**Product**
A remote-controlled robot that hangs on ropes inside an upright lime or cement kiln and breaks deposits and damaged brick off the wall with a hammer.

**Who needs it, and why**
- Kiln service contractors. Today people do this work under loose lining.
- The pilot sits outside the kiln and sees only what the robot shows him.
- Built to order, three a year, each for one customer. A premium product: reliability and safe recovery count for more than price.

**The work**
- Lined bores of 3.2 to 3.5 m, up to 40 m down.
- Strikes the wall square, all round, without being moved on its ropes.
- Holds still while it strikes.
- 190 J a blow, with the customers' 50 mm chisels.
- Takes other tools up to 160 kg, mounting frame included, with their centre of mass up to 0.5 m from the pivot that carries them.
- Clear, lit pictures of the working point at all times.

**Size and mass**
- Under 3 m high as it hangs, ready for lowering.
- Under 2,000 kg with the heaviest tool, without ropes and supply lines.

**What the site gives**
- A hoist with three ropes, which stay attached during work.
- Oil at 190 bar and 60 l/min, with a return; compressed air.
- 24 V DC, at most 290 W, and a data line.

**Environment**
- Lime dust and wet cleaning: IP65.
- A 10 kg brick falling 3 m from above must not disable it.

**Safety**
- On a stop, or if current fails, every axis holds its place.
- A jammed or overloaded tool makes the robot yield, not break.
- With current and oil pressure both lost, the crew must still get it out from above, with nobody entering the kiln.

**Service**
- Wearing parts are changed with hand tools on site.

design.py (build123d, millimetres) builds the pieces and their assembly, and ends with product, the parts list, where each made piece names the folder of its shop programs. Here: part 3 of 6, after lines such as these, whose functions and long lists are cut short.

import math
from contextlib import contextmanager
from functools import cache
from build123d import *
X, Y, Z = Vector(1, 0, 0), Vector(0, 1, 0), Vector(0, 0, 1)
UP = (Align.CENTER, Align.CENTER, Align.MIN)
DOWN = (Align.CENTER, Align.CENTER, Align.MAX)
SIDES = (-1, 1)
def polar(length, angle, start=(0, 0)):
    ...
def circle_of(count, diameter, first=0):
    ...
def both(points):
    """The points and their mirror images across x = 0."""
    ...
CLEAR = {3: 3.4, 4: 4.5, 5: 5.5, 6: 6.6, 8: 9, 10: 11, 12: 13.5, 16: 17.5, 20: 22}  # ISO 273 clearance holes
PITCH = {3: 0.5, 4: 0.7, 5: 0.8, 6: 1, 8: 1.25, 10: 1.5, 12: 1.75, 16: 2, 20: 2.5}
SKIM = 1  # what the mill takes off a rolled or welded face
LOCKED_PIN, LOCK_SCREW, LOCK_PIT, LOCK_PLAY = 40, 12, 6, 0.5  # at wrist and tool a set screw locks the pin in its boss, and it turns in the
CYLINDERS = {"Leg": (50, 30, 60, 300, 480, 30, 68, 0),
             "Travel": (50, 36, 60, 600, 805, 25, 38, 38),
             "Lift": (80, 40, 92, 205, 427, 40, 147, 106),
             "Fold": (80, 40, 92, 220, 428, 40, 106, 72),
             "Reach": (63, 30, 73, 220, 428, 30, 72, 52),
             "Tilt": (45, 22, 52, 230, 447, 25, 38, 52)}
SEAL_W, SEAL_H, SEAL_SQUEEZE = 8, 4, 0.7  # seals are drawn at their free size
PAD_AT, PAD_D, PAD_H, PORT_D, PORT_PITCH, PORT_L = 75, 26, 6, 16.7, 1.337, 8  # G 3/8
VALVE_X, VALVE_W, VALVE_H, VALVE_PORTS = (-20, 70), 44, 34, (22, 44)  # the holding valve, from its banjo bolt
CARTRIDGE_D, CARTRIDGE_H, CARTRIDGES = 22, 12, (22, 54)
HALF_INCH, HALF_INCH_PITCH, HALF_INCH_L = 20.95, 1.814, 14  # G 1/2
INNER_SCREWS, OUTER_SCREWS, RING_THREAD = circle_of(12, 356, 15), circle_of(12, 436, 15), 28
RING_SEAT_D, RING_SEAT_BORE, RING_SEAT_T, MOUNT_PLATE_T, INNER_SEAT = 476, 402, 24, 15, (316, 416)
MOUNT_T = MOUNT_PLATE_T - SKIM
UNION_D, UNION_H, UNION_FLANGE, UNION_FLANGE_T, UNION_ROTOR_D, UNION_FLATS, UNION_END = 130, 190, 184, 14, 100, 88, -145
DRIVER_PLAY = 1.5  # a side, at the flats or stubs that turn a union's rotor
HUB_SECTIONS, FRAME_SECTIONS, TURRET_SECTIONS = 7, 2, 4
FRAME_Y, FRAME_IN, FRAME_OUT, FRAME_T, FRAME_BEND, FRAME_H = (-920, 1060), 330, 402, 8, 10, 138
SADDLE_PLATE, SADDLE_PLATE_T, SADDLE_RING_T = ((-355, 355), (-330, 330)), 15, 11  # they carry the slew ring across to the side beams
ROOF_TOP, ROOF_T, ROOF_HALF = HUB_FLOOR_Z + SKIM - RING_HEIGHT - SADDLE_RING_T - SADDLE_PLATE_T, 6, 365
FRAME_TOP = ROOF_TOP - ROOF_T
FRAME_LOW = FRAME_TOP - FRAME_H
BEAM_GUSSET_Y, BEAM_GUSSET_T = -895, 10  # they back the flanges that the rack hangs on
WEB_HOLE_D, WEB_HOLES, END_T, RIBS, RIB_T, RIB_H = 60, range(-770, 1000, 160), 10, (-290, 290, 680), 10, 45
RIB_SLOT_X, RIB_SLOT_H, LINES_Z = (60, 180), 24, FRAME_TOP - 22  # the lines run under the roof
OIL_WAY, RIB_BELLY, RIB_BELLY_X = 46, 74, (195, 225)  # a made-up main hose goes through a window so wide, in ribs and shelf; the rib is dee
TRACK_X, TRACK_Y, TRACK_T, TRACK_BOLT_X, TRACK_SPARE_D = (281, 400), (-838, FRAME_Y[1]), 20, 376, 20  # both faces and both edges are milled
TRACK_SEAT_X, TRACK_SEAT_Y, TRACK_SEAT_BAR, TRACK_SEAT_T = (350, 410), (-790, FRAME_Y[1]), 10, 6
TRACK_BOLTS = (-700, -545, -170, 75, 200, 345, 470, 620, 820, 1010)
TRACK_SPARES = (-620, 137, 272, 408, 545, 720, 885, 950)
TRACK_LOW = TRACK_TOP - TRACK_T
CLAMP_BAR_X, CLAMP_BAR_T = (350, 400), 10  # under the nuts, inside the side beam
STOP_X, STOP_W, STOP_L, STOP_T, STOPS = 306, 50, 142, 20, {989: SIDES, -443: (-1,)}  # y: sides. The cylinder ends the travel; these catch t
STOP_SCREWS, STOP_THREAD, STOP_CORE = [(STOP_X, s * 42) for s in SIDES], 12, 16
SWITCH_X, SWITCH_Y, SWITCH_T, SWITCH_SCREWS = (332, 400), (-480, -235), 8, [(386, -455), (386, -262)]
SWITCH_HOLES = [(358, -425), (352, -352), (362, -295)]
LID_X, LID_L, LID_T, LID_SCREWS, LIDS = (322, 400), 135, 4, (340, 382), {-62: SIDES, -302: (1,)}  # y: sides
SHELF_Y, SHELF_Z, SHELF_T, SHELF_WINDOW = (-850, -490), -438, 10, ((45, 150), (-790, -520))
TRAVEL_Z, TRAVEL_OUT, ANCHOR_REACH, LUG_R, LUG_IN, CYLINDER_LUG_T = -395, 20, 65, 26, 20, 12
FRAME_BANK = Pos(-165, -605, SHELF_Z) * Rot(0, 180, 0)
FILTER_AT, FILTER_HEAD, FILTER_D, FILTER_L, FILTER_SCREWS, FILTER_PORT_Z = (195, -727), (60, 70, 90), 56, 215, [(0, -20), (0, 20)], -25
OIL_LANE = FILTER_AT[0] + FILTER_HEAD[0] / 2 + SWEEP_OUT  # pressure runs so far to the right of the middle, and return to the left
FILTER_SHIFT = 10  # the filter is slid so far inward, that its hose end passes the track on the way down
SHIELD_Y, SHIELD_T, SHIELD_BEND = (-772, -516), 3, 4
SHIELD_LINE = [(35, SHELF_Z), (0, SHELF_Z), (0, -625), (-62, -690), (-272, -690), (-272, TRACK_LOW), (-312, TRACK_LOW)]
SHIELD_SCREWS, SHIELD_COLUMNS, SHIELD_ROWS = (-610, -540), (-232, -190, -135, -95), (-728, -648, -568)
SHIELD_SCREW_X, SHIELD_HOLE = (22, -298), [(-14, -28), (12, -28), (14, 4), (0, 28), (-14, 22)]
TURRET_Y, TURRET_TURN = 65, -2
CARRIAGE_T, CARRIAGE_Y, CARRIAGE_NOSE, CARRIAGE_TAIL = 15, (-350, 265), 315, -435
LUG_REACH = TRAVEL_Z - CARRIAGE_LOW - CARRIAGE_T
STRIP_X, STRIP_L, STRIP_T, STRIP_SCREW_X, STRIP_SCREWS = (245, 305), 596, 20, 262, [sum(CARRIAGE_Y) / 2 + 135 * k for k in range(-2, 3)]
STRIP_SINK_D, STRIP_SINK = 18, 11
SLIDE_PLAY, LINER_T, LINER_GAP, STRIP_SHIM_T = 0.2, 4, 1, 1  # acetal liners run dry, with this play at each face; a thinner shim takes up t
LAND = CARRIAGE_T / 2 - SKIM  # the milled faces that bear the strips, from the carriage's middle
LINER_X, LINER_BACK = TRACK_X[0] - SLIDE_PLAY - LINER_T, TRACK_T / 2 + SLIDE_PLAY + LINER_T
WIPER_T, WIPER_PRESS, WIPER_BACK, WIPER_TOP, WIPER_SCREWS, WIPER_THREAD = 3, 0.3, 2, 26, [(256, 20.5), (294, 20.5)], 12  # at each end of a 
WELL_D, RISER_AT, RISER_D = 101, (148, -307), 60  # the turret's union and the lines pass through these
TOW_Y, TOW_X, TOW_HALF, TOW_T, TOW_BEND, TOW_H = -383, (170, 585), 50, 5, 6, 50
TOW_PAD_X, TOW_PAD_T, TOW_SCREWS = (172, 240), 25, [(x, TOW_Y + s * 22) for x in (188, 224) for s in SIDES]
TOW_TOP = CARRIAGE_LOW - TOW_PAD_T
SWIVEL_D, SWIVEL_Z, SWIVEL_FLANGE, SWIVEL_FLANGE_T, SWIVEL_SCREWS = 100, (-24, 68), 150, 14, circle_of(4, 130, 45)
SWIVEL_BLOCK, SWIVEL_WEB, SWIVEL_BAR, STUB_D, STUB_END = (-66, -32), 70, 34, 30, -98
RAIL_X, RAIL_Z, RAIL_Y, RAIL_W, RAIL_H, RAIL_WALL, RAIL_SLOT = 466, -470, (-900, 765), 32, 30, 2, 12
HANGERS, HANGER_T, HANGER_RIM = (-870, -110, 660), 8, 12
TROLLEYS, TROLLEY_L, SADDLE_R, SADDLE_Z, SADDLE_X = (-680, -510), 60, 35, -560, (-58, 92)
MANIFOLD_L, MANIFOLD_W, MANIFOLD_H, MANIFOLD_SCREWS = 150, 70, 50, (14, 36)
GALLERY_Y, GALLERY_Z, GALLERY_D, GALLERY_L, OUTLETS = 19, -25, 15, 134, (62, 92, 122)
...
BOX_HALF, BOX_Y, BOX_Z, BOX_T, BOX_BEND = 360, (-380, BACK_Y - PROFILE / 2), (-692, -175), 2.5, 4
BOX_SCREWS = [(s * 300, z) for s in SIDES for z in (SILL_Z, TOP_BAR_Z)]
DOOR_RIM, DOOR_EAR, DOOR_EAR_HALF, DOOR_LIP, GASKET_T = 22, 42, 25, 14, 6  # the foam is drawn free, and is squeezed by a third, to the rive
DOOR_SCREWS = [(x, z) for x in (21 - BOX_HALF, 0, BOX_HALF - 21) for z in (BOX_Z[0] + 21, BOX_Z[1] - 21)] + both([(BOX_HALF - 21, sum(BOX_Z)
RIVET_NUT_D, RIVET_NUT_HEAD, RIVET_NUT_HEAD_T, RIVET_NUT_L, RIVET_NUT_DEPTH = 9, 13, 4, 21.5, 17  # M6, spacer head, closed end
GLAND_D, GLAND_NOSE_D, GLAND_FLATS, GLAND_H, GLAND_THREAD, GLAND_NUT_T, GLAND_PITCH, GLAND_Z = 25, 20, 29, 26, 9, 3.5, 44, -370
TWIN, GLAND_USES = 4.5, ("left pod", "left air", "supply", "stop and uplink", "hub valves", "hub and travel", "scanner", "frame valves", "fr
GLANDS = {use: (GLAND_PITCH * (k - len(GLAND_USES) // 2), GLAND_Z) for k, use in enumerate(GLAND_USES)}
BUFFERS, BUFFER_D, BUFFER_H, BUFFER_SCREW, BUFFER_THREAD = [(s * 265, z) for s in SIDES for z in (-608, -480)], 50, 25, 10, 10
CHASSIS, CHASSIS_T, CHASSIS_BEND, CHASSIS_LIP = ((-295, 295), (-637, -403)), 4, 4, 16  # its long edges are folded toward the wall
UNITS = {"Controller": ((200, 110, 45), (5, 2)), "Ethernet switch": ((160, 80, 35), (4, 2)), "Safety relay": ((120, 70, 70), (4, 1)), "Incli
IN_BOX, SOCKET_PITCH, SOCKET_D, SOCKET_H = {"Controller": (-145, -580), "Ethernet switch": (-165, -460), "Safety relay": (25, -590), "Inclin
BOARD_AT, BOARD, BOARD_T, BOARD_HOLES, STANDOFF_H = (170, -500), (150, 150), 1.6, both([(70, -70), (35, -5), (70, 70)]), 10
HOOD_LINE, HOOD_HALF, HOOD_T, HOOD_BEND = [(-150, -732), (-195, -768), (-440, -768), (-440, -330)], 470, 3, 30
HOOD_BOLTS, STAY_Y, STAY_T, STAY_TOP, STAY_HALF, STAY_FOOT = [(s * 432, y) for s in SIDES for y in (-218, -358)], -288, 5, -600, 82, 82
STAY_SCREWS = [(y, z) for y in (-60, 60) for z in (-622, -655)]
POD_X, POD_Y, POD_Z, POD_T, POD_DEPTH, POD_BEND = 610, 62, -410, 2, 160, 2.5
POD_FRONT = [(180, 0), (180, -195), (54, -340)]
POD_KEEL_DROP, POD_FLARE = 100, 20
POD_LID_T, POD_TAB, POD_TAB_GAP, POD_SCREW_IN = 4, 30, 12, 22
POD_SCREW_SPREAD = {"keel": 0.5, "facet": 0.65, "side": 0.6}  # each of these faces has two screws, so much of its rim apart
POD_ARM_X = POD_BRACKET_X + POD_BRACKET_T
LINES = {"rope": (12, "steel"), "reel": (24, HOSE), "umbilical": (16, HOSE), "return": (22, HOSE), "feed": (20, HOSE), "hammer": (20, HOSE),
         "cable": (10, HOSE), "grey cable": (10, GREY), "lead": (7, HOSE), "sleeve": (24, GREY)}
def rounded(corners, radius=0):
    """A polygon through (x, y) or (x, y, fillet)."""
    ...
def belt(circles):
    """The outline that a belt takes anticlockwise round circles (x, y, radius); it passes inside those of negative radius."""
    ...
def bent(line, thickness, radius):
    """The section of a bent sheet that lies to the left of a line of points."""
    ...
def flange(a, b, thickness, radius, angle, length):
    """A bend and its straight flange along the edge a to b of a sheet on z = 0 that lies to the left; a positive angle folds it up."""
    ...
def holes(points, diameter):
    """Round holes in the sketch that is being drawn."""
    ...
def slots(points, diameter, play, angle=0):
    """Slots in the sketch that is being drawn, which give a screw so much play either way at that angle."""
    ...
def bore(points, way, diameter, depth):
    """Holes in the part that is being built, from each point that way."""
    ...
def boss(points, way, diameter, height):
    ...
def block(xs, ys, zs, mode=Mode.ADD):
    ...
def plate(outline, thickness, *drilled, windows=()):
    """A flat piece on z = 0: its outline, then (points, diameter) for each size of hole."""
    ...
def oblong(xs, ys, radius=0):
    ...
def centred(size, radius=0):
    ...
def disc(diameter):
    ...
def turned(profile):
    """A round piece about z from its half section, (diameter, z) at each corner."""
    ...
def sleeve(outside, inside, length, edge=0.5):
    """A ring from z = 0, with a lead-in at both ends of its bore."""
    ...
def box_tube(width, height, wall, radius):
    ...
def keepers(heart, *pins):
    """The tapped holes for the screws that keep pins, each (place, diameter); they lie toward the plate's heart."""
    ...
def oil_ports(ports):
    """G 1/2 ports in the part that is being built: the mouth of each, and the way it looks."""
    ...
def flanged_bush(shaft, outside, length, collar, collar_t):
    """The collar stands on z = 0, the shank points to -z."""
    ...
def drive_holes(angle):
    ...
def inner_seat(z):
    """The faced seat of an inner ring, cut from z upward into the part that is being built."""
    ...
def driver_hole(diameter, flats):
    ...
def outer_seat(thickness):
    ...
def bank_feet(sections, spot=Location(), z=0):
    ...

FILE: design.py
def make_bank_spacer():
    return plate(disc(BANK_SPACER_D), BANK_SPACER_L, ([(0, 0)], CLEAR[8]))


def make_side_beam():
    low = [(FRAME_OUT, -FRAME_H / 2), (FRAME_IN, -FRAME_H / 2)]
    with BuildPart() as beam:
        with BuildSketch(Plane.XZ.offset(-FRAME_Y[1])):
            add(bent([(x, -z) for x, z in low] + low[::-1], FRAME_T, FRAME_BEND))
        extrude(amount=FRAME_Y[1] - FRAME_Y[0])
        bore([(TRACK_BOLT_X, y, FRAME_H) for y in TRACK_BOLTS], -Z, CLEAR[12], 2 * FRAME_H)
        bore([(TRACK_BOLT_X, y, FRAME_H) for y in TRACK_SPARES], -Z, TRACK_SPARE_D, 2 * FRAME_H)
        bore([(FRAME_IN, y, 0) for y in WEB_HOLES], X, WEB_HOLE_D, FRAME_T)
    return beam.part


def make_beam_gusset():
    """Its corners are cut off, clear of the beam's bends."""
    web, half, clip = FRAME_IN + FRAME_T, FRAME_H / 2 - FRAME_T, FRAME_BEND + 2
    side = [(web, half - clip), (web + clip, half), (FRAME_OUT - 6, half)]
    return plate(rounded(side + [(x, -z) for x, z in reversed(side)]), BEAM_GUSSET_T)


def track_holes():
    return ([(TRACK_BOLT_X, y) for y in TRACK_BOLTS], CLEAR[12]), ([(TRACK_BOLT_X, y) for y in TRACK_SPARES], TRACK_SPARE_D)


def make_right_seat():
    """Its top lies on the side beam, at z = 0."""
    with BuildPart() as seat:
        add(Pos(0, 0, -TRACK_SEAT_BAR) * plate(oblong(TRACK_SEAT_X, TRACK_SEAT_Y), TRACK_SEAT_BAR, *track_holes()))
        block(TRACK_X, TRACK_SEAT_Y, (-TRACK_SEAT_BAR, -TRACK_SEAT_T), Mode.SUBTRACT)
    return seat.part


def make_left_seat():
    with BuildPart() as seat:
        add(make_right_seat())
        mirror(about=Plane.YZ, mode=Mode.REPLACE)
    return seat.part


def make_frame_roof():
    return plate(oblong((-ROOF_HALF, ROOF_HALF), FRAME_Y, 5), ROOF_T, (OUTER_SCREWS, CLEAR[12]), windows=[driver_hole(UNION_ROTOR_D, UNION_FLATS)])


def make_saddle_plate():
    return plate(oblong(*SADDLE_PLATE, 30), SADDLE_PLATE_T, ([(0, 0)], RING_SEAT_BORE), (OUTER_SCREWS, CLEAR[12]))


def make_saddle_ring():
    return outer_seat(SADDLE_RING_T)


def make_frame_end():
    return plate(oblong((-FRAME_IN, FRAME_IN), (FRAME_LOW + 4, FRAME_TOP)), END_T, ([(s * 200, FRAME_TOP - FRAME_H / 2) for s in SIDES], WEB_HOLE_D))


def make_frame_rib():
    belly, floor, near, far = FRAME_TOP - RIB_BELLY, FRAME_TOP - OIL_WAY, OIL_LANE - OIL_WAY / 2, OIL_LANE + OIL_WAY / 2
    outline = both([(RIB_BELLY_X[0], FRAME_TOP - RIB_H, 20), (RIB_BELLY_X[1], belly, 20), (FRAME_IN, belly), (FRAME_IN, FRAME_TOP), (far, FRAME_TOP), (far, floor, 12), (near, floor, 12), (near, FRAME_TOP)])
    return plate(rounded(outline), RIB_T, windows=[oblong([s * x for x in RIB_SLOT_X], (LINES_Z - RIB_SLOT_H / 2, LINES_Z + RIB_SLOT_H / 2), 11) for s in SIDES])


def make_valve_shelf():
    return plate(oblong((-FRAME_IN, FRAME_IN), SHELF_Y), SHELF_T, (bank_feet(FRAME_SECTIONS, FRAME_BANK), 8), ([(SHIELD_SCREW_X[0], y) for y in SHIELD_SCREWS], 8),
                 ([(FILTER_AT[0] + x, FILTER_AT[1] + y) for x, y in FILTER_SCREWS], 8), windows=[oblong(*SHELF_WINDOW, 20), Pos(OIL_LANE - FILTER_SHIFT / 2, FILTER_AT[1]) * centred((OIL_WAY + FILTER_SHIFT, OIL_WAY), 12)])


def make_cylinder_lug():
    d = CYLINDERS["Travel"][5]
    return plate(belt([(-LUG_R - 2, -LUG_REACH, 0), (LUG_R + 2, -LUG_REACH, 0), (0, 0, LUG_R)]), CYLINDER_LUG_T, ([(0, 0)], d), keepers((0, -LUG_REACH), ((0, 0), d)))


def make_anchor_plate():
    """Drawn about the travel cylinder's base pin; it reaches from the shelf to the roof."""
    d = CYLINDERS["Travel"][5]
    outline = oblong((-ANCHOR_REACH, LUG_R + 2), (SHELF_Z + SHELF_T - TRAVEL_Z, FRAME_TOP - TRAVEL_Z))
    return plate(outline, CYLINDER_LUG_T, ([(0, 0)], d), keepers((-ANCHOR_REACH, 0), ((0, 0), d)))


def manifold_screws(x, y):
    return [(x + d, y) for d in MANIFOLD_SCREWS]


def make_track():
    """Drilled for both sides; the left one lies the other way up."""
    eights = SWITCH_SCREWS + [(x, y) for x in LID_SCREWS for y in LIDS] + manifold_screws(MANIFOLD_X, MANIFOLD_Y) + [(-SHIELD_SCREW_X[1], y) for y in SHIELD_SCREWS]
    return plate(oblong(TRACK_X, TRACK_Y), TRACK_T, *track_holes(), ([(x, y + middle) for middle in STOPS for x, y in STOP_SCREWS], CLEAR[10]), (eights, 8), (RACK_STAY_SCREWS, 10))


def make_clamp_bar():
    return plate(oblong(CLAMP_BAR_X, TRACK_Y), CLAMP_BAR_T, *track_holes())


def make_end_stop():
    with BuildPart() as stop:
        add(plate(oblong((-STOP_W / 2, STOP_W / 2), (-STOP_L / 2, STOP_L / 2), 2), STOP_T))
        mouths = [(0, y, STOP_T) for _, y in STOP_SCREWS]
        bore(mouths, -Z, 10, STOP_THREAD)
        bore(mouths, -Z, 10 - PITCH[10], STOP_CORE)
    return stop.part


def make_switch_plate():
    return plate(oblong(SWITCH_X, SWITCH_Y, 5), SWITCH_T, (SWITCH_SCREWS + SWITCH_HOLES, CLEAR[8]))


def make_track_lid():
    return plate(oblong(LID_X, (-LID_L / 2, LID_L / 2), 12), LID_T, ([(x, 0) for x in LID_SCREWS], CLEAR[8]))


FILTER_PORTS = [(Vector(s * FILTER_HEAD[0] / 2, 0, FILTER_PORT_Z), X * s) for s in SIDES]  # outlet and inlet

def make_pressure_filter():
    """Its head lies under z = 0, the bowl points to +y."""
    w, length, h = FILTER_HEAD
    with BuildPart() as unit:
        block((-w / 2, w / 2), (-length / 2, length / 2), (-h, 0))
        chamfer(unit.edges().filter_by(Axis.Z), 8)
        boss([(0, length / 2, w / 2 - h)], Y, FILTER_D, FILTER_L)
        boss([(0, length / 2 + FILTER_L, w / 2 - h)], Y, 24, 12)
        bore([(x, y, 0) for x, y in FILTER_SCREWS], -Z, CLEAR[8], h)
        oil_ports(FILTER_PORTS)
    return unit.part


def make_valve_shield():
    (x0, z0), (x1, z1) = SHIELD_LINE[2:4]
    slant = Plane(((x0 + x1) / 2, 0, (z0 + z1) / 2), x_dir=(x0 - x1, 0, z0 - z1), z_dir=(z1 - z0, 0, x0 - x1))
    with BuildPart() as shield:
        with BuildSketch(Plane.XZ.offset(-SHIELD_Y[1])):
            add(bent(SHIELD_LINE, SHIELD_T, SHIELD_BEND))
        extrude(amount=SHIELD_Y[1] - SHIELD_Y[0])
        with BuildSketch(Plane.XY.offset(z1)):
            for k, x in enumerate(SHIELD_COLUMNS):
                for y in SHIELD_ROWS:
                    add(rounded([(x + u * (-1) ** k, y + v) for u, v in SHIELD_HOLE], 3))
        with BuildSketch(slant):
            for y in SHIELD_ROWS:
                add(rounded([(u, y + v) for u, v in SHIELD_HOLE], 3))
        extrude(amount=2 * SHIELD_T, both=True, mode=Mode.SUBTRACT)
        bore([(x, y, SHELF_Z) for x in SHIELD_SCREW_X for y in SHIELD_SCREWS], -Z, CLEAR[8], 60)
    return shield.part


def carriage_blank():
    half, (rear, front) = LINER_X + SKIM, CARRIAGE_Y
    outline = rounded([(-half, rear), (TOW_PAD_X[0] - 70, rear), (TOW_PAD_X[0] - 10, CARRIAGE_TAIL), (half, CARRIAGE_TAIL), (half, front), (STRIP_X[0] - 20, front), (110, CARRIAGE_NOSE), (-110, CARRIAGE_NOSE), (20 - STRIP_X[0], front), (-half, front)], 5)
    return plate(outline, CARRIAGE_T, ([(x, y + TURRET_Y) for x, y in OUTER_SCREWS], CLEAR[12]), ([(s * STRIP_SCREW_X, y) for s in SIDES for y in STRIP_SCREWS], CLEAR[10]), (TOW_SCREWS, 10),
                 ([(0, TURRET_Y)], WELL_D), ([(x, y + TURRET_Y) for x, y in SWIVEL_SCREWS], CLEAR[8]), ([RISER_AT], RISER_D))


def make_carriage_plate():
    """Its two edges, and the lands for the strips on both faces, are milled after welding."""
    span = (CARRIAGE_TAIL, CARRIAGE_NOSE)
    with BuildPart() as carriage:
        add(carriage_blank())
        for s in SIDES:
            block((s * LINER_X, s * STRIP_X[1]), span, (0, CARRIAGE_T), Mode.SUBTRACT)
            for z in (0, CARRIAGE_T - SKIM):
                block((s * (STRIP_X[0] - SKIM), s * STRIP_X[1]), span, (z, z + SKIM), Mode.SUBTRACT)
    return carriage.part


def guide_strip(screw_d, seat):
    """Its seat is z = 0, and lies so far from the carriage's middle; its rebate holds the liner."""
    half = STRIP_L / 2
    with BuildPart() as strip:
        block(STRIP_X, (-half, half), (0, STRIP_T))
        block((LINER_X, STRIP_X[1]), (-half, half), (0, LINER_BACK - seat), Mode.SUBTRACT)
        bore(strip_screws(0), Z, screw_d, STRIP_T)
        for s in SIDES:
            for diameter, depth in ((5, WIPER_THREAD), (5 - PITCH[5], WIPER_THREAD + 5)):
                bore([(x, s * half, z - seat) for x, z in WIPER_SCREWS], Y * -s, diameter, depth)
    return strip.part


def strip_screws(z):
    return [(STRIP_SCREW_X, y - sum(CARRIAGE_Y) / 2, z) for y in STRIP_SCREWS]


def make_upper_strip():
    return guide_strip(10, LAND + STRIP_SHIM_T)


def make_lower_strip():
    with BuildPart() as strip:
        add(guide_strip(CLEAR[10], LAND))
        bore(strip_screws(STRIP_T), -Z, STRIP_SINK_D, STRIP_SINK)
    return strip.part


def make_strip_shim():
    return plate(oblong((STRIP_X[0], LINER_X), (-STRIP_L / 2, STRIP_L / 2)), STRIP_SHIM_T, (strip_screws(0), CLEAR[10]))


def make_slide_liner():
    """An angle round the track's corner, drawn from the carriage's middle."""
    span = (-STRIP_L / 2, STRIP_L / 2)
    with BuildPart() as liner:
        block((LINER_X, STRIP_X[1]), span, (LINER_GAP, LINER_BACK))
        block((LINER_X + LINER_T, STRIP_X[1]), span, (0, LINER_BACK - LINER_T), Mode.SUBTRACT)
    return liner.part


def wiper_plate(edge):
    return plate(oblong((STRIP_X[0] + 2, STRIP_X[1]), (edge, WIPER_TOP)), WIPER_T, (WIPER_SCREWS, CLEAR[5]))


def make_track_wiper():
    return wiper_plate(TRACK_T / 2 - WIPER_PRESS)


def make_wiper_plate():
    return wiper_plate(TRACK_T / 2 + WIPER_BACK)


def make_tow_pad():
    return plate(oblong(TOW_PAD_X, (TOW_Y - 38, TOW_Y + 38), 5), TOW_PAD_T, (TOW_SCREWS, CLEAR[10]))


def make_tow_arm():
    line = [(TOW_Y + TOW_HALF, TOW_TOP - TOW_H), (TOW_Y + TOW_HALF, TOW_TOP), (TOW_Y - TOW_HALF, TOW_TOP), (TOW_Y - TOW_HALF, TOW_TOP - TOW_H)]
    with BuildPart() as arm:
        with BuildSketch(Plane.YZ.offset(TOW_X[0])):
            add(bent(line, TOW_T, TOW_BEND))
        extrude(amount=TOW_X[1] - TOW_X[0])
        bore([(x, y, TOW_TOP) for x, y in TOW_SCREWS], -Z, CLEAR[10], TOW_T)
        bore([(x, y, TOW_TOP) for x, y in manifold_screws(MANIFOLD_X, TOW_Y)], -Z, CLEAR[8], TOW_T)
    return arm.part


def make_manifold():
    """Two galleries along x, pressure and return, each with three outlets that look down."""
    with BuildPart() as manifold:
        block((0, MANIFOLD_L), (-MANIFOLD_W / 2, MANIFOLD_W / 2), (-MANIFOLD_H, 0))
        mouths = [(0, s * GALLERY_Y, GALLERY_Z) for s in SIDES]
        outlets = [(x, s * GALLERY_Y, -MANIFOLD_H) for x in OUTLETS for s in SIDES]
        for diameter, depth in ((GALLERY_D, GALLERY_L), (HALF_INCH - HALF_INCH_PITCH, MOUTH_L), (HALF_INCH, MOUTH_THREAD), (MOUTH_SPOT_D, SKIM)):
            bore(mouths, X, diameter, depth)
        for diameter, depth in ((OUTLET_D - PORT_PITCH, MANIFOLD_H + GALLERY_Z), (OUTLET_D, SKIM + OUTLET_L), (OUTLET_SPOT_D, SKIM)):
            bore(outlets, Z, diameter, depth)
        bore([(x, y, 0) for x, y in manifold_screws(0, 0)], -Z, CLEAR[8], MANIFOLD_H)
    return manifold.part


def make_festoon_rail():
    with BuildPart() as rail:
        with BuildSketch(Plane.XZ.offset(-RAIL_Y[1])):
            add(Pos(0, RAIL_H / 2) * box_tube(RAIL_W, RAIL_H, RAIL_WALL, 3))
            Rectangle(RAIL_SLOT, RAIL_H, mode=Mode.SUBTRACT)
        extrude(amount=RAIL_Y[1] - RAIL_Y[0])
    return rail.part


def make_rail_hanger():
    half, top = RAIL_W / 2 + 0.2, RAIL_Z + RAIL_H + 0.3
    out, low, web = half + HANGER_RIM, RAIL_Z - 8, FRAME_IN + FRAME_T
    outline = rounded([(web, top + 10), (FRAME_OUT + 8, top + 10, 5), (RAIL_X - out, low, 5), (RAIL_X - 9, low), (RAIL_X - 9, RAIL_Z), (RAIL_X - half, RAIL_Z), (RAIL_X - half, top), (RAIL_X + half, top), (RAIL_X + half, RAIL_Z),
                       (RAIL_X + 9, RAIL_Z), (RAIL_X + 9, low), (RAIL_X + out, low, 5), (RAIL_X + out, top + 15, 5), (RAIL_X - out, top + 15, 5), (web, top + 75)])
    with BuildPart() as hanger:
        add(plate(outline, HANGER_T))
        bore([(RAIL_X, top + 15, HANGER_T / 2)], -Y, 5, 15)
    return hanger.part


def make_trolley():
    """Two rollers in the rail, a stem, and the saddle that the lines lie on."""
    wheel, low = RAIL_H - 2 * RAIL_WALL - 2, SADDLE_Z - RAIL_Z
    with BuildPart() as trolley:
        block((-2, 2), (-TROLLEY_L / 2, TROLLEY_L / 2), (-24, RAIL_H / 2 + 4))
        boss([(3 - RAIL_W / 2, s * 16, RAIL_WALL + wheel / 2) for s in SIDES], X, wheel, RAIL_W - 6)
        block(SADDLE_X, (-15, 15), (-28, -24))
        for x in (SADDLE_X[0], SADDLE_X[1] - 4):
            block((x, x + 4), (-15, 15), (low, -24))
        with BuildSketch(Plane.YZ.offset(SADDLE_X[0])):
            with Locations((0, low)):
                Circle(SADDLE_R)
                Circle(SADDLE_R - 3, mode=Mode.SUBTRACT)
                Rectangle(3 * SADDLE_R, SADDLE_R, align=(Align.CENTER, Align.MAX), mode=Mode.SUBTRACT)
        extrude(amount=SADDLE_X[1] - SADDLE_X[0])
    return trolley.part


def cover_plan(inset):
    """The covers' outline seen from below, so far inside their outer face."""
    with BuildSketch() as plan:
        add(rounded([*COVER_PLAN, (0, COVER_NOSE, 200), *both(COVER_PLAN)[len(COVER_PLAN):]]))
        if inset:
            offset(amount=-inset)
    return plan.sketch.face()


def cover_screws(s):
    """Place and way of the four screws, in the middles of a cover's flat faces."""
    flats = [e for e in cover_plan(0).edges().filter_by(GeomType.LINE) if e.center().X > COVER_IN]
    spots = [(e.center() + Z * (BASE_TOP - MOUNT_PLATE_T / 2), e.tangent_at().cross(Z)) for e in flats]
    return [(Vector(s * p.X, p.Y, p.Z), Vector(s * n.X, n.Y, 0) * math.copysign(1, n.dot(p))) for p, n in spots]


def cover_body(inset, top):
    with BuildPart() as body:
        with BuildSketch(Plane.XY.offset(top)):
            add(cover_plan(inset))
        extrude(amount=COVER_LOW - top - 1)
        with Locations((0, 0, COVER_LOW + COVER_CROWN)):
            Sphere(COVER_CROWN - inset, rotation=(0, 90, 0), mode=Mode.INTERSECT)
        fillet(body.faces().filter_by(GeomType.SPHERE)[0].outer_wire().edges(), COVER_EDGE - inset)
    return body.part


@cache
def make_right_cover():
    with BuildPart() as cover:
        add(cover_body(0, COVER_TOP))
        add(cover_body(COVER_T, COVER_TOP + 1), mode=Mode.SUBTRACT)
        block((COVER_IN, 400), (COVER_REAR, 400), (COVER_LOW, COVER_TOP), Mode.INTERSECT)
        for p, way in cover_screws(1):
            bore([p], -way, CLEAR[6], COVER_T)
    return cover.part


def make_left_cover():
    with BuildPart() as cover:
        add(make_right_cover())
        mirror(about=Plane.YZ, mode=Mode.REPLACE)
    return cover.part


def make_turret_base():
    eights = [p for spot in TURRET_BANKS for p in bank_feet(TURRET_SECTIONS, spot)]
    with BuildPart() as base:
        with BuildSketch():
            add(cover_plan(COVER_T))
            add(rounded(BASE_TAIL + [(0, -100)]))
            for points, diameter in (*drive_holes(TURRET_DRIVE_ANGLE), (eights, 8), (JUNCTION_SCREWS, 6), (STUBS.values(), STUB_D + 2 * DRIVER_PLAY), ([(0, 0)], SIGHT_HOLE_D)):
                holes(points, diameter)
        extrude(amount=MOUNT_PLATE_T)
        inner_seat(MOUNT_T)
        for p, way in cover_screws(1) + cover_screws(-1):
            mouth = Vector(p.X, p.Y, MOUNT_PLATE_T / 2) - way * COVER_T
            bore([mouth], -way, 6, 15)
            bore([mouth], -way, 6 - PITCH[6], 20)
    return base.part


def make_turret_cheek():
    outline = belt([(-380, BASE_LOW, 0), (*LIFT_BASE, 48), (*SHOULDER, 58), (255, BASE_LOW, 0)])
    return plate(outline, CHEEK_T, ([SHOULDER, LIFT_BASE], 40), ([CHEEK_HOLE], CHEEK_HOLE_D), keepers(HEARTS["turret"], (LIFT_BASE, 40)))


def make_doubler(d):
    return plate(disc(DOUBLER_D), DOUBLER_T, ([(0, 0)], d), keepers((0, d), ((0, 0), d)))


def make_fork_ring():
    return plate(disc(DOUBLER_D), DOUBLER_T, ([(0, 0)], BUSHES[LOCKED_PIN][0]))


def make_junction_box():
    with BuildPart() as box:
        block(JUNCTION_X, JUNCTION_Y, (-JUNCTION_H, 0))
        fillet(box.edges().filter_by(Axis.Z), 8)
        bore([(x, y, 0) for x, y in JUNCTION_SCREWS], -Z, CLEAR[6], 10)
        bore([(x, y, -10) for x, y in JUNCTION_SCREWS], -Z, 14, JUNCTION_H)
    return box.part


def arm_side(number, circles, *drilled):
    u, v = SENSORS[number]
    return plate(belt(circles), BOXES[number][1], *drilled, (CLAMPS[number], 8), ([(u + s * SENSOR_PITCH / 2, v) for s in SIDES], 5))


def boss_d(d):
    return BUSHES[d][0] + 2 * BOSS_WALL


def make_arm_1_side():
    return arm_side(1, [(0, 0, 52), (ARM_1, 0, 50), (190, 170, -120), (*FOLD_BASE, 42), (*LIFT_EYE, 42)], ([(0, 0)], boss_d(40) + 0.3), ([(ARM_1, 0), FOLD_BASE, LIFT_EYE], 40),
                    keepers(HEARTS[1], (FOLD_BASE, 40), (LIFT_EYE, 40)))


def make_arm_2_side():
    circles = [(0, -5, 50), (170, -25, 55), (700, -25, 52), (*FOLD_EYE, FOLD_EAR_R), (ARM_2, 0, 50), (650, 110, -78), (*REACH_BASE, 36), (390, 135, -98)]
    return arm_side(2, circles, ([(ARM_2, 0)], boss_d(40) + 0.3), ([(0, 0)], BUSHES[LOCKED_PIN][0]), ([FOLD_EYE], 40), ([REACH_BASE], 30), keepers(HEARTS[2], (FOLD_EYE, 40), (REACH_BASE, 30)))


def make_arm_3_side():
    circles = [(*REACH_EYE, 32), (-80, -14, 32), (*TILT_EYE, 27), (540, -246, -200), (700, -6, 40), (835, -233, -200), (ARM_3, 0, 38), (830, 5, 40), (0, 0, 45)]
    return arm_side(3, circles, ([(0, 0), (ARM_3, 0)], PIN_BOSS_D + 0.3), ([ROCKER_AT], boss_d(25) + 0.3), ([REACH_EYE], 30), ([TILT_EYE], 25),
                    keepers(HEARTS[3], (REACH_EYE, 30), (TILT_EYE, 25)))


def web_lines(number):
    """The inner faces of a section's top and bottom web, each clockwise round the box."""
    web, (top_from, top_to, top), (low_from, low_to, low) = BOXES[number][2:]
    high = top - web
    upper, lower = [(top_from, high), (top_to, high)], [(low_to, low), (low_from, low)]
    if number == 1:
        return upper, [(low_to, high), *lower]
    if number == 2:
        foot = (Vector(*upper[0]) - Vector(*lower[1])).dot(Vector(*polar(1, WEB_RAMP_WAY)))
        return [polar(foot, WEB_RAMP_WAY, lower[1]), *upper], [*lower, polar(foot + 2 * web, WEB_RAMP_WAY, lower[1])]
    wrist, over, beneath = (polar(PIN_BOSS_D / 2, angle, (u, 0)) for u, angle in ((0, WEB_SEAM_ANGLE), (ARM_3, 180 - WEB_SEAM_ANGLE), (ARM_3, 180 + WEB_SEAM_ANGLE)))
    return [wrist, *upper, over], [beneath, *lower]


def arm_web(number, line):
    half, side, thickness = BOXES[number][:3]
    with BuildPart() as web:
        with BuildSketch(Plane.YZ):
            add(bent(line, thickness, WEB_BEND * thickness))
        extrude(amount=half - side, both=True)
    return web.part


def make_top_web(number):
    return arm_web(number, web_lines(number)[0])


def make_bottom_web(number):
    thickness, _, (start, _, level) = BOXES[number][2:]
    with BuildPart() as web:
        add(arm_web(number, web_lines(number)[1]))
        if number in WEB_DRAINS:
            along, way = WEB_DRAINS[number]
            with Locations(Pos(0, *polar(along, way, (start, level))) * Rot(way, 0, 0)):
                Cylinder(WEB_DRAIN_D / 2, 3 * thickness, mode=Mode.SUBTRACT)
        else:
            bore([(0, 0, level)], -Z, KEY_HOLE_D, thickness)  # the key reaches the wrist pin's screw through this hole
    return web.part


def make_pin_boss():
    with BuildPart() as tube:
        add(sleeve(PIN_BOSS_D, LOCKED_PIN, 2 * BOXES[3][0]))
        bore([(0, 0, BOXES[3][0])], X, LOCK_SCREW, PIN_BOSS_D)
    return tube.part


def make_boss(d, length):
    return sleeve(boss_d(d), BUSHES[d][0], length)


def make_bush(d, length):
    return flanged_bush(d, BUSHES[d][0], length, BUSHES[d][2], BUSH_COLLAR)


def make_rocker():
    return plate(belt([(0, 0, ROCKER_R), (ROCKER_L, 0, ROCKER_R)]), ROCKER_T, ([(0, 0), (ROCKER_L, 0)], 25), keepers((ROCKER_L / 2, 0), ((0, 0), 25), ((ROCKER_L, 0), 25)))


def make_link_side():
    return plate(belt([(0, 0, LINK_R), (LINK_L, 0, LINK_R)]), LINK_T, ([(0, 0), (LINK_L, 0)], BUSHES[25][0]))


def make_link_web():
    half = BOXES[3][0] - LINK_T
    return plate(oblong((-half, half), LINK_WEB), LINK_WEB_T)


def make_tilt_valve():
    with BuildPart() as valve:
        block(VALVE_X, (-VALVE_W / 2, VALVE_W / 2), (0, VALVE_H))
        Cylinder(PORT_D / 2, PORT_L, align=DOWN)
        boss([(VALVE_X[1], s * 11, VALVE_H / 2) for s in SIDES], X, 18, CARTRIDGE_H)
        bore([(x, y, VALVE_H) for x, y in TILT_VALVE_SCREWS], -Z, 6, 12)
    return valve.part


def make_rod_guard():
    with BuildPart() as guard:
        add(plate(oblong(ROD_GUARD_X, (-ROD_GUARD_HALF, ROD_GUARD_HALF)), ROD_GUARD_T, (TILT_VALVE_SCREWS, CLEAR[6]), ([(28, 0)], ROD_GUARD_HOLE), ([(150, 0)], 6)))
        add(flange((ROD_GUARD_X[1], -ROD_GUARD_HALF), (ROD_GUARD_X[1], ROD_GUARD_HALF), ROD_GUARD_T, 5, -60, ROD_GUARD_LIP))
    return guard.part


def make_hose_clamp():
    # Its layers, which the screw draws together on the hoses, are drawn as one block
    with BuildPart() as clamp:
        with BuildSketch():
            RectangleRounded(CLAMP_W, CLAMP_L, 4)
            holes([(0, 0)], CLEAR[8])
        extrude(amount=CLAMP_H)
        for out, diameter in LANES.items():
            bore([(-CLAMP_W / 2, s * LANE, out) for s in SIDES], X, diameter, CLAMP_W)
    return clamp.part


def make_hose_coupling():
    """Two crimped hose ends and the screw coupling between them, about its middle."""
    z = sum(length for length, _ in COUPLING_STEPS)
    with BuildPart() as coupling:
        Cylinder(LANES[min(LANES)] / 2, 2 * (z + CLAMP_W))
        for length, hexagon in COUPLING_STEPS:
            with BuildSketch(Plane.XY.offset(z - length), Plane.XY.offset(-z)):
                RegularPolygon(COUPLING_FLATS / 2, 6, major_radius=False) if hexagon else Circle(COUPLING_D / 2)
            extrude(amount=length)
            z -= length
    return coupling.part


def make_angle_sensor():
    return plate(oblong((-SENSOR_L / 2, SENSOR_L / 2), (-SENSOR_W / 2, SENSOR_W / 2), 8), SENSOR_H, ([(s * SENSOR_PITCH / 2, 0) for s in SIDES], CLEAR[5]))


def make_cradle_plate():
    return plate(rounded(both(CRADLE)), CRADLE_T, (CRADLE_HOLES, CRADLE_HOLE_D), ([(x, y + HAMMER_Y) for x, y in HAMMER_SCREWS], 12), (HOOD_SCREWS, 8), (CRADLE_SCREWS, 6),
                 windows=[rounded([(s * x, y, r) for x, y, r in CRADLE_WINDOW]) for s in SIDES])


def make_cradle_ear():
    crank = polar(CRANK_L, CRANK_ANGLE - TOOL_ANGLE)
    return plate(belt([(-112, CRADLE_TOP, 0), (150, CRADLE_TOP, 0), (0, 0, 44), (*crank, 30)]), EAR_T, ([(0, 0)], BUSHES[LOCKED_PIN][0]), ([crank], 25), keepers(HEARTS["cradle"], (crank, 25)),
                 ([(TOOL_SENSOR[0] + s * SENSOR_PITCH / 2, TOOL_SENSOR[1]) for s in SIDES], 5))


def make_hood_foot():
    return plate(rounded(both(HOOD_FOOT)), HOOD_FOOT_T, (HOOD_SCREWS, CLEAR[8]))


def make_laser_hood():
    with BuildPart() as hood:
        with BuildSketch(Plane.XZ.offset(-LASER_HOOD_Y[1])):
            add(bent(both(LASER_HOOD), LASER_HOOD_T, 6))
        extrude(amount=LASER_HOOD_Y[1] - LASER_HOOD_Y[0])
        floor = LASER_HOOD[1][1]
        with BuildSketch(Plane.XY.offset(floor)):
            add(oblong(*HOOD_NOTCH, 8))
            with Locations(*LASERS):
                Circle(LASER_D / 2)
        extrude(amount=-LASER_HOOD_T, mode=Mode.SUBTRACT)
    return hood.part


def hood_outside():
    """Where the hood's outer face meets its foot and its floor."""
    (x0, z0), (x1, z1) = LASER_HOOD
    lean, off = (x0 - x1) / (z0 - z1), LASER_HOOD_T
    wider = off * math.hypot(1, lean)
    return [(x0 + wider, z0), (x1 + wider - lean * off, z1 - off, 10)]


def make_end_rib():
    return plate(rounded(both(RIB_LINE)), RIB_PLATE_T)


def make_whole_rib():
    return plate(rounded(both(RIB_LINE) + both(hood_outside())[::-1]), RIB_PLATE_T)


def make_half_rib():
    inner, (_, low, _) = HOOD_NOTCH[0][1] + 2, hood_outside()[1]
    return plate(rounded([*RIB_LINE, (inner + 15, RIB_LINE[-1][1]), (inner, low - 12), (inner, low), *hood_outside()[::-1]]), RIB_PLATE_T)


def make_laser():
    return turned([(0, LASER_L), (LASER_D, LASER_L), (LASER_D, 0), (LASER_D + 6, 0), (LASER_D + 6, -8), (12, -8), (12, -5), (0, -5)])


def hammer_part(top, length):
    with BuildSketch(Plane.XY.offset(top)) as section:
        RectangleRounded(HAMMER_W, HAMMER_D, HAMMER_CORNER)
    return Solid.extrude(section.sketch.face(), (0, 0, -length))


def tie_holes():
    bore([(x, y, 0) for x, y in TIE_RODS], -Z, TIE_D, -TIE_END)


def make_gas_head():
    with BuildPart() as head:
        add(hammer_part(0, GAS_L))
        with BuildSketch():
            add(oblong(*HAMMER_FLANGE, 16))
            holes(HAMMER_SCREWS, CLEAR[12])
        extrude(amount=-HAMMER_FLANGE_T)
        bore([(0, 0, -GAS_L)], Z, GAS_ROOM_D, GAS_L - 22)
        bore([(x, y, 0) for x, y in TIE_RODS], -Z, TIE_NUT + 1, 20)
        tie_holes()
    return head.part


def make_hammer_body():
    with BuildPart() as body:
        block(*PORT_BLOCK)
        chamfer(body.edges().group_by(Axis.Z)[0], 10)
        add(hammer_part(-GAS_L, BODY_L))
        (low, high), reach = HAMMER_PORT_Z, HAMMER_PORT_X + HAMMER_PORT_D / 2
        boss([(-reach, y, low) for y in HAMMER_PORTS], X, HAMMER_PORT_D, 2 * reach)  # elbows for the hoses
        boss([(s * HAMMER_PORT_X, y, low) for s in SIDES for y in HAMMER_PORTS], Z, HAMMER_PORT_D - 3, high - low)
        bore([(0, 0, -GAS_L)], -Z, PISTON_D + 0.1, BODY_L)
        bore([(0, 0, PISTON_LANDS[0][0] - DRIVE_ON - 2)], Z, PISTON_LAND_D + 0.1, PISTON_LANDS[1][1] - PISTON_LANDS[0][0] + DRIVE_ON + BLOW + 4)
        bore([(0, 0, z) for z in (-290, -235, -170)], Z, PISTON_LAND_D + 8, 12)  # oil grooves
        bore([(0, 0, z) for z in HAMMER_SEALS], Z, PISTON_D + 2 * SEAL_H, SEAL_W)
        tie_holes()
    return body.part


def retainer_hole():
    bore([(RETAINER_AT[0], -HAMMER_D / 2, RETAINER_AT[1])], Y, RETAINER_D, HAMMER_D)


def make_front_head():
    with BuildPart() as head:
        add(hammer_part(NOSE + FRONT_L, FRONT_L))
        chamfer(head.edges().group_by(Axis.Z)[0], 4)
        with BuildSketch(Plane.XY.offset(NOSE)):
            RectangleRounded(HAMMER_W - 2 * NOSE_RIM, HAMMER_D - 2 * NOSE_RIM, HAMMER_CORNER - NOSE_RIM)
            Circle(NOSE_RING_D / 2, mode=Mode.SUBTRACT)
        extrude(amount=NOSE_HOLLOW, mode=Mode.SUBTRACT)
        bore([(0, 0, NOSE)], Z, PISTON_D + 0.4, FRONT_L)
        bore([(0, 0, NOSE)], Z, TOOL_BUSH_D, TOOL_BUSH_L)
        tie_holes()
        retainer_hole()
    return head.part


def make_tool_bush():
    with BuildPart() as bush:
        add(Pos(0, 0, NOSE - 2) * sleeve(TOOL_BUSH_D, CHISEL_D + 0.4, TOOL_BUSH_L + 2, 2))
        retainer_hole()
    return bush.part


def make_retainer():
    with BuildPart() as retainer:
        boss([(RETAINER_AT[0], 2 - HAMMER_D / 2, RETAINER_AT[1])], Y, RETAINER_D, HAMMER_D - 4)
    return retainer.part


def make_tie_rod():
    return turned([(0, TIE_END), (TIE_D, TIE_END), (TIE_D, TIE_END + TIE_THREAD), (TIE_D - 3, TIE_END + TIE_THREAD + 10), (TIE_D - 3, -60), (TIE_D, -50), (TIE_D, -20), (TIE_NUT, -20), (TIE_NUT, -2), (0, -2)])


def make_hammer_seal():
    return plate(disc(PISTON_D + 2 * SEAL_H), SEAL_W, ([(0, 0)], PISTON_D - 2 * SEAL_SQUEEZE))


def make_hammer_piston():
    lands = [corner for low, high in PISTON_LANDS for corner in ((PISTON_D, low), (PISTON_LAND_D, low), (PISTON_LAND_D, high), (PISTON_D, high))]
    return turned([(0, PISTON_Z[0]), (PISTON_D - 6, PISTON_Z[0]), (PISTON_D, PISTON_Z[0] + 3), *lands, (PISTON_D, PISTON_Z[1]), (0, PISTON_Z[1])])


def make_chisel():
    tip, (x, z) = CHISEL_Z[0], RETAINER_AT
    with BuildPart() as chisel:
        with BuildSketch(Plane.XY.offset(tip)):
            Rectangle(7, 7, rotation=25)
        with BuildSketch(Plane.XY.offset(tip + CHISEL_POINT)):
            Rectangle(CHISEL_D + 1, CHISEL_D + 1, rotation=25)
        loft()
        boss([(0, 0, tip + CHISEL_POINT)], Z, CHISEL_D, CHISEL_Z[1] - tip - CHISEL_POINT)
        with Locations((0, 0, tip)):
            Cylinder(CHISEL_D / 2, CHISEL_Z[1] - tip, align=UP, mode=Mode.INTERSECT)
        block((x - RETAINER_D / 2 - 0.5, CHISEL_D), (-CHISEL_D, CHISEL_D), (z + RETAINER_D / 2, z - RETAINER_D / 2 - CHISEL_FLOAT), Mode.SUBTRACT)
    return chisel.part


def profile_section():
    half, lip = PROFILE / 2, PROFILE / 2 - PROFILE_LIP
    slot = rounded(both([(PROFILE_SLOT / 2, half + 1), (PROFILE_SLOT / 2, lip), *PROFILE_ROOM]))
    return oblong((-half, half), (-half, half), 3) - [Rot(0, 0, 90 * k) * slot for k in range(4)] - disc(PROFILE_CORE)


def profile(length, tapped_ends=(), along_x=(), along_y=(), screw=8):
    """A length of profile along z from 0, with cross holes at those heights; those along y are counterbored from +y."""
    with BuildPart() as bar:
        with BuildSketch():
            add(profile_section())
        extrude(amount=length)
        for z in tapped_ends:
            bore([(0, 0, z)], -Z if z else Z, 8, END_THREAD)
        for way, heights, d in ((X, along_x, 8), (Y, along_y, screw)):
            for z in heights:
                bore([Z * z - way * PROFILE], way, CLEAR[d], 2 * PROFILE)
        for z in along_y:
            bore([(0, CORE_SEATS[screw][1], z)], Y, CORE_SEATS[screw][0], PROFILE)
    return bar.part


CROSS_L, BACK_L = 2 * POST_X - PROFILE, 2 * POST_X + PROFILE
SILL_L = POST_X - UPRIGHT_X
UPRIGHT_L = CROSS_BARS[0] - SILL_Z - PROFILE
POST_SEATS, CROSS_SEATS, SILL_SEATS = [TOP_BAR_Z - POST_Z[0]], [CROSS_L / 2 + s * UPRIGHT_X for s in SIDES], [PROFILE / 2]


def make_post():
    return profile(POST_Z[1] - POST_Z[0], (), [z - POST_Z[0] for z in (SILL_Z, *CROSS_BARS, *RACK_FOOT_BOLTS)], POST_SEATS, 6)


def make_cross_bar():
    return profile(CROSS_L, (0, CROSS_L), (), CROSS_SEATS)


def make_sill():
    return profile(SILL_L, (SILL_L,), (), SILL_SEATS)


def make_upright():
    return profile(UPRIGHT_L, (0, UPRIGHT_L))


def make_back_bar():
    return profile(BACK_L, (0, BACK_L))

def in_frame(y, z):
    """A point of the rack, in the frame's y and z."""
    return tuple((Pos(RACK_AT) * Rot(RACK_LEAN, 0, 0) * Pos(0, y, z)).position)[1:]


def make_rack_foot():
    """Drawn in the frame's y and z."""
    spots = [in_frame(POST_Y, z) for z in RACK_FOOT_BOLTS]
    return plate(belt([(FRAME_Y[0], FRAME_LOW, 0), (FRAME_Y[0], spots[0][1], 0), (*spots[-1], 24), (TRACK_Y[0] - 8, spots[0][1], 0), (TRACK_Y[0] - 8, FRAME_LOW, 0)]), RACK_FOOT_T, (spots, CLEAR[8]))


def post_strip(thickness):
    span = (min(RACK_FOOT_BOLTS) - RACK_SHIM_W / 2, max(RACK_FOOT_BOLTS) + RACK_SHIM_W / 2)
    return plate(oblong((-RACK_SHIM_W / 2, RACK_SHIM_W / 2), span, 3), thickness, ([(0, z) for z in RACK_FOOT_BOLTS], CLEAR[8]))


def make_rack_shim():
    return post_strip(RACK_SHIM_T)


def make_nut_plate():
    return post_strip(NUT_PLATE_T)


def make_right_stay():
    """Drawn in the frame's y and z; its foot is folded inward, under the track."""
    (rear, front), top, ends = RACK_STAY_Y, TRACK_LOW - RACK_STAY_T - RACK_STAY_BEND, [in_frame(*at) for at in RACK_STAY_ENDS]
    with BuildPart() as stay:
        with BuildSketch():
            add(belt([(front, top, 0), (rear, top, 0), *((*at, RACK_STAY_R) for at in ends)]))
            slots(ends, CLEAR[10], RACK_STAY_PLAY, 90)
        extrude(amount=RACK_STAY_T)
        add(flange((front, top), (rear, top), RACK_STAY_T, RACK_STAY_BEND, -90, RACK_STAY_FOOT))
        with BuildSketch(Plane.XZ.offset(-TRACK_LOW)):
            with Locations(*[(y, x - POD_ARM_X) for x, y in RACK_STAY_SCREWS]):
                SlotCenterToCenter(2 * RACK_STAY_PLAY, CLEAR[10], rotation=90)
        extrude(amount=RACK_STAY_T, mode=Mode.SUBTRACT)
    return stay.part


def make_left_stay():
    with BuildPart() as stay:
        add(make_right_stay())
        mirror(about=Plane.XY, mode=Mode.REPLACE)
    return stay.part


def make_tie_plate():
    return plate(rounded(TIE_PLATE, 8), TIE_PLATE_T, (TIE_SCREWS, CLEAR[6]))


def make_slot_nut():
    length, width, depth, bevel, neck = SLOT_NUT
    with BuildPart() as nut:
        with BuildSketch(Plane.YZ):
            add(rounded(both([(width / 2, neck), (width / 2, 0), (length / 2, 0), (length / 2, bevel - depth), (length / 2 - bevel, -depth)])))
        extrude(amount=width / 2, both=True)
        bore([(0, 0, neck)], -Z, 6, depth + neck)
    return nut.part


def make_scanner():
    with BuildPart() as scanner:
        add(Pos(0, SCANNER_Y, 0) * turned(SCANNER))
        with BuildSketch():
            add(belt([(*SCANNER_SCREWS[0], 12), (*SCANNER_SCREWS[1], 12), (0, SCANNER_Y, 41)]))
            holes(SCANNER_SCREWS, CLEAR[6])
        extrude(amount=-TIE_PLATE_T)
    return scanner.part


def make_air_valve():
    """It lies on z = 0; its inlet points along z, its outlet along x."""
    thick, wide, long = AIR_VALVE
    with BuildPart() as valve:
        block((-long / 2, long / 2), (-wide / 2, wide / 2), (0, thick))
        boss([(AIR_INLET_AT, 0, thick)], Z, 16, 30)
        boss([(AIR_INLET_AT, 0, thick)], Z, AIR_NIPPLE_D, AIR_INLET_L)
        boss([(long / 2, 0, thick / 2)], X, AIR_NIPPLE_D, AIR_OUTLET_L)
        bore([(0, 0, 0)], Z, CLEAR[6], thick)
    return valve.part


def make_air_block():
    """Its inlet is on top, and an outlet looks to each valve."""
    level, reach = AIR_VALVE_Z - AIR_INLET_AT - SILL_Z - PROFILE / 2, AIR_BLOCK[0][1] + AIR_OUTLET_L
    with BuildPart() as air:
        add(plate(oblong(*AIR_BLOCK, 2), AIR_BLOCK_H, ([(0, BACK_Y)], CLEAR[6])))
        boss([(-reach, POST_Y, level)], X, AIR_NIPPLE_D, 2 * reach)
        boss([(0, POST_Y, AIR_BLOCK_H)], Z, AIR_NIPPLE_D + 5, AIR_OUTLET_L)
    return air.part


def box_line():
    (back, front), (low, top) = BOX_Y, BOX_Z
    return [(back, low), (front, low), (front, top), (back, top)]


def make_box_shell():
    with BuildPart() as shell:
        with BuildSketch(Plane.YZ):
            add(bent(box_line(), BOX_T, BOX_BEND))
        extrude(amount=BOX_HALF - BOX_T, both=True)
        for points, diameter in ((BOX_SCREWS, CLEAR[6]), (BUFFERS, CLEAR[BUFFER_SCREW]), (GLANDS.values(), GLAND_D + 0.3)):
            bore([(x, BOX_Y[1], z) for x, z in points], -Y, diameter, BOX_T)
    return shell.part


def make_box_side():
    outline = rounded([(y, z, (BOX_BEND + BOX_T) * (y == BOX_Y[1])) for y, z in box_line()])
    return plate(outline, BOX_T, ([(STAY_Y + y, z) for y, z in STAY_SCREWS], CLEAR[6]))


def door_rim(thickness, hole_d):
    (low, top), x = BOX_Z, BOX_HALF - DOOR_EAR
    window = rounded(both([(DOOR_EAR_HALF, low + DOOR_EAR), (2 * DOOR_EAR_HALF, low + DOOR_RIM), (x, low + DOOR_RIM), (x, top - DOOR_RIM), (2 * DOOR_EAR_HALF, top - DOOR_RIM), (DOOR_EAR_HALF, top - DOOR_EAR)]), 6)
    return plate(oblong((-BOX_HALF, BOX_HALF), BOX_Z), thickness, (DOOR_SCREWS, hole_d), windows=[window])


def make_door_frame():
    return door_rim(BOX_T, RIVET_NUT_D)


def make_door_gasket():
    return door_rim(GASKET_T, RIVET_NUT_HEAD + 1)


def make_rivet_nut():
    # Drawn before it is set, without the collar that folds up behind the sheet
    return turned([(0, -RIVET_NUT_L), (RIVET_NUT_D, -RIVET_NUT_L), (RIVET_NUT_D, 0), (RIVET_NUT_HEAD, 0), (RIVET_NUT_HEAD, RIVET_NUT_HEAD_T), (6, RIVET_NUT_HEAD_T), (6, -RIVET_NUT_DEPTH), (0, -RIVET_NUT_DEPTH)])


def make_box_door():
    """Its edges are folded outward, so that it stays flat between the screws."""
    back = BOX_BEND + BOX_T
    corners = [Vector(*p) for p in both([(BOX_HALF - back, BOX_Z[0] + back), (BOX_HALF - back, BOX_Z[1] - back)])]
    with BuildPart() as door:
        add(plate(rounded([(p.X, p.Y) for p in corners]), BOX_T, (DOOR_SCREWS, CLEAR[6])))
        for a, b in zip(corners, corners[1:] + corners[:1]):
            relief = (b - a).normalized() * BOX_T
            add(flange(a + relief, b - relief, BOX_T, BOX_BEND, 90, DOOR_LIP))
    return door.part


def sealed_gland(kind, *places):
    """Its seal has a hole for a line of that kind at each place along x."""
    with BuildPart() as gland:
        with BuildSketch():
            RegularPolygon(GLAND_FLATS / 2, 6, major_radius=False)
        extrude(amount=6)
        add(turned([(0, -GLAND_THREAD), (GLAND_D, -GLAND_THREAD), (GLAND_D, 6), (GLAND_FLATS - 1, 6), (GLAND_FLATS - 1, GLAND_H - 6), (GLAND_NOSE_D, GLAND_H), (0, GLAND_H)]))
        bore([(x, 0, -GLAND_THREAD) for x in places], Z, LINES[kind][0], GLAND_THREAD + GLAND_H)
    return gland.part


def make_cable_gland():
    return sealed_gland("cable", 0)


def make_twin_gland():
    return sealed_gland("lead", -TWIN, TWIN)


def make_gland_nut():
    return plate(rounded(circle_of(6, GLAND_FLATS / math.cos(math.pi / 6))), GLAND_NUT_T, ([(0, 0)], GLAND_D))


def make_rubber_buffer():
    half = [(0, BUFFER_THREAD), (BUFFER_SCREW, BUFFER_THREAD), (BUFFER_SCREW, 0), (BUFFER_D, 0)]
    return turned(half + [(d, BUFFER_H - z) for d, z in reversed(half)])


def unit_lugs(name):
    return [(s * (UNITS[name][0][0] / 2 - 7), 0) for s in SIDES]


def unit_screws(name):
    return [(IN_BOX[name][0] + x, IN_BOX[name][1]) for x, _ in unit_lugs(name)]


def unit_sockets(name):
    """The mouth of each socket, row by row."""
    (_, _, height), (along, across) = UNITS[name]
    return [((k - (along - 1) / 2) * SOCKET_PITCH[0], (j - (across - 1) / 2) * SOCKET_PITCH[1], height + SOCKET_H) for j in range(across) for k in range(along)]


def make_chassis():
    (left, right), (low, top) = CHASSIS
    with BuildPart() as chassis:
        add(plate(oblong(*CHASSIS), CHASSIS_T, (BUFFERS, CLEAR[BUFFER_SCREW]), ([p for name in IN_BOX for p in unit_screws(name)], 4), ([(BOARD_AT[0] + x, BOARD_AT[1] + y) for x, y in BOARD_HOLES], 3)))
        for a, b in (((left, low), (right, low)), ((right, top), (left, top))):
            add(flange(a, b, CHASSIS_T, CHASSIS_BEND, -90, CHASSIS_LIP))
    return chassis.part


def electric_unit(name):
    """A housing with two lugs, and its M12 sockets or plug-in terminals on top."""
    length, width, height = UNITS[name][0]
    with BuildPart() as unit:
        add(plate(oblong((-length / 2, length / 2), (-width / 2, width / 2), 5), 4, (unit_lugs(name), CLEAR[4])))
        block((14 - length / 2, length / 2 - 14), (-width / 2, width / 2), (0, height))
        boss(unit_sockets(name), -Z, SOCKET_D, SOCKET_H)
    return unit.part


def make_controller():
    return electric_unit("Controller")


def make_ethernet_switch():
    return electric_unit("Ethernet switch")


def make_safety_relay():
    return electric_unit("Safety relay")


def make_sensor_hub():
    return electric_unit("Sensor hub")


def make_inclinometer():
    return electric_unit("Inclinometer")


def make_stop_board():
    return plate(centred(BOARD), BOARD_T, (BOARD_HOLES, 3.2))


def make_board_spacer():
    return plate(disc(6), STANDOFF_H, ([(0, 0)], 3.2))


def make_hood():
    with BuildPart() as hood:
        with BuildSketch(Plane.YZ):
            add(bent(HOOD_LINE, HOOD_T, HOOD_BEND))
        extrude(amount=HOOD_HALF, both=True)
        bore([(x, y, HOOD_LINE[1][1]) for x, y in HOOD_BOLTS], -Z, CLEAR[8], HOOD_T)
    return hood.part


def make_hood_stay():
    """Drawn in y and z about its middle; its foot points outward."""
    low = HOOD_LINE[1][1] + 6 + STAY_T
    with BuildPart() as stay:
        add(plate(rounded(both([(STAY_HALF, low), (STAY_HALF, STAY_TOP, 10)])), STAY_T, (STAY_SCREWS, CLEAR[6])))
        add(flange((-STAY_HALF, low), (STAY_HALF, low), STAY_T, 6, 90, STAY_FOOT))
        bore([(y - STAY_Y, HOOD_LINE[1][1], x - BOX_HALF) for x, y in HOOD_BOLTS if x > 0], Y, CLEAR[8], STAY_T)
    return stay.part


def pod_ring(depth):
    """Top, shoulder and keel of the pod's inside on its right half, so far behind the front plate."""
    top, shoulder, keel = POD_FRONT
    f, slope = depth / POD_DEPTH, (shoulder[1] - keel[1]) / (shoulder[0] - keel[0])
    corners = [(top[0] + f * POD_FLARE, top[1]), (shoulder[0] + f * POD_FLARE, shoulder[1] + f * (POD_FLARE * slope - POD_KEEL_DROP)), (keel[0], keel[1] - f * POD_KEEL_DROP)]
    return [Vector(x, y, POD_T + depth) for x, y in corners]


def pod_face(name):
    """The plane of a face of the pod, with z outward and x along its back rim, and its corners in that plane."""
    front, back = ([Vector(-ring[0].X, 0, ring[0].Z), *ring, Vector(-ring[2].X, ring[2].Y, ring[2].Z)] for ring in (pod_ring(0), pod_ring(POD_DEPTH)))
    k = ("top", "side", "facet", "keel").index(name)
    along = back[k + 1] - back[k]
    plane = Plane((back[k] + back[k + 1]) / 2, x_dir=along, z_dir=along.cross(front[k] - back[k]))
    return plane, [tuple(plane.to_local_coords(p))[:2] for p in (back[k], back[k + 1], front[k + 1], front[k])]


def rim_screws(name):
    half = pod_face(name)[1][1][0]
    return [(s * half * POD_SCREW_SPREAD[name], POD_SCREW_IN) for s in SIDES]
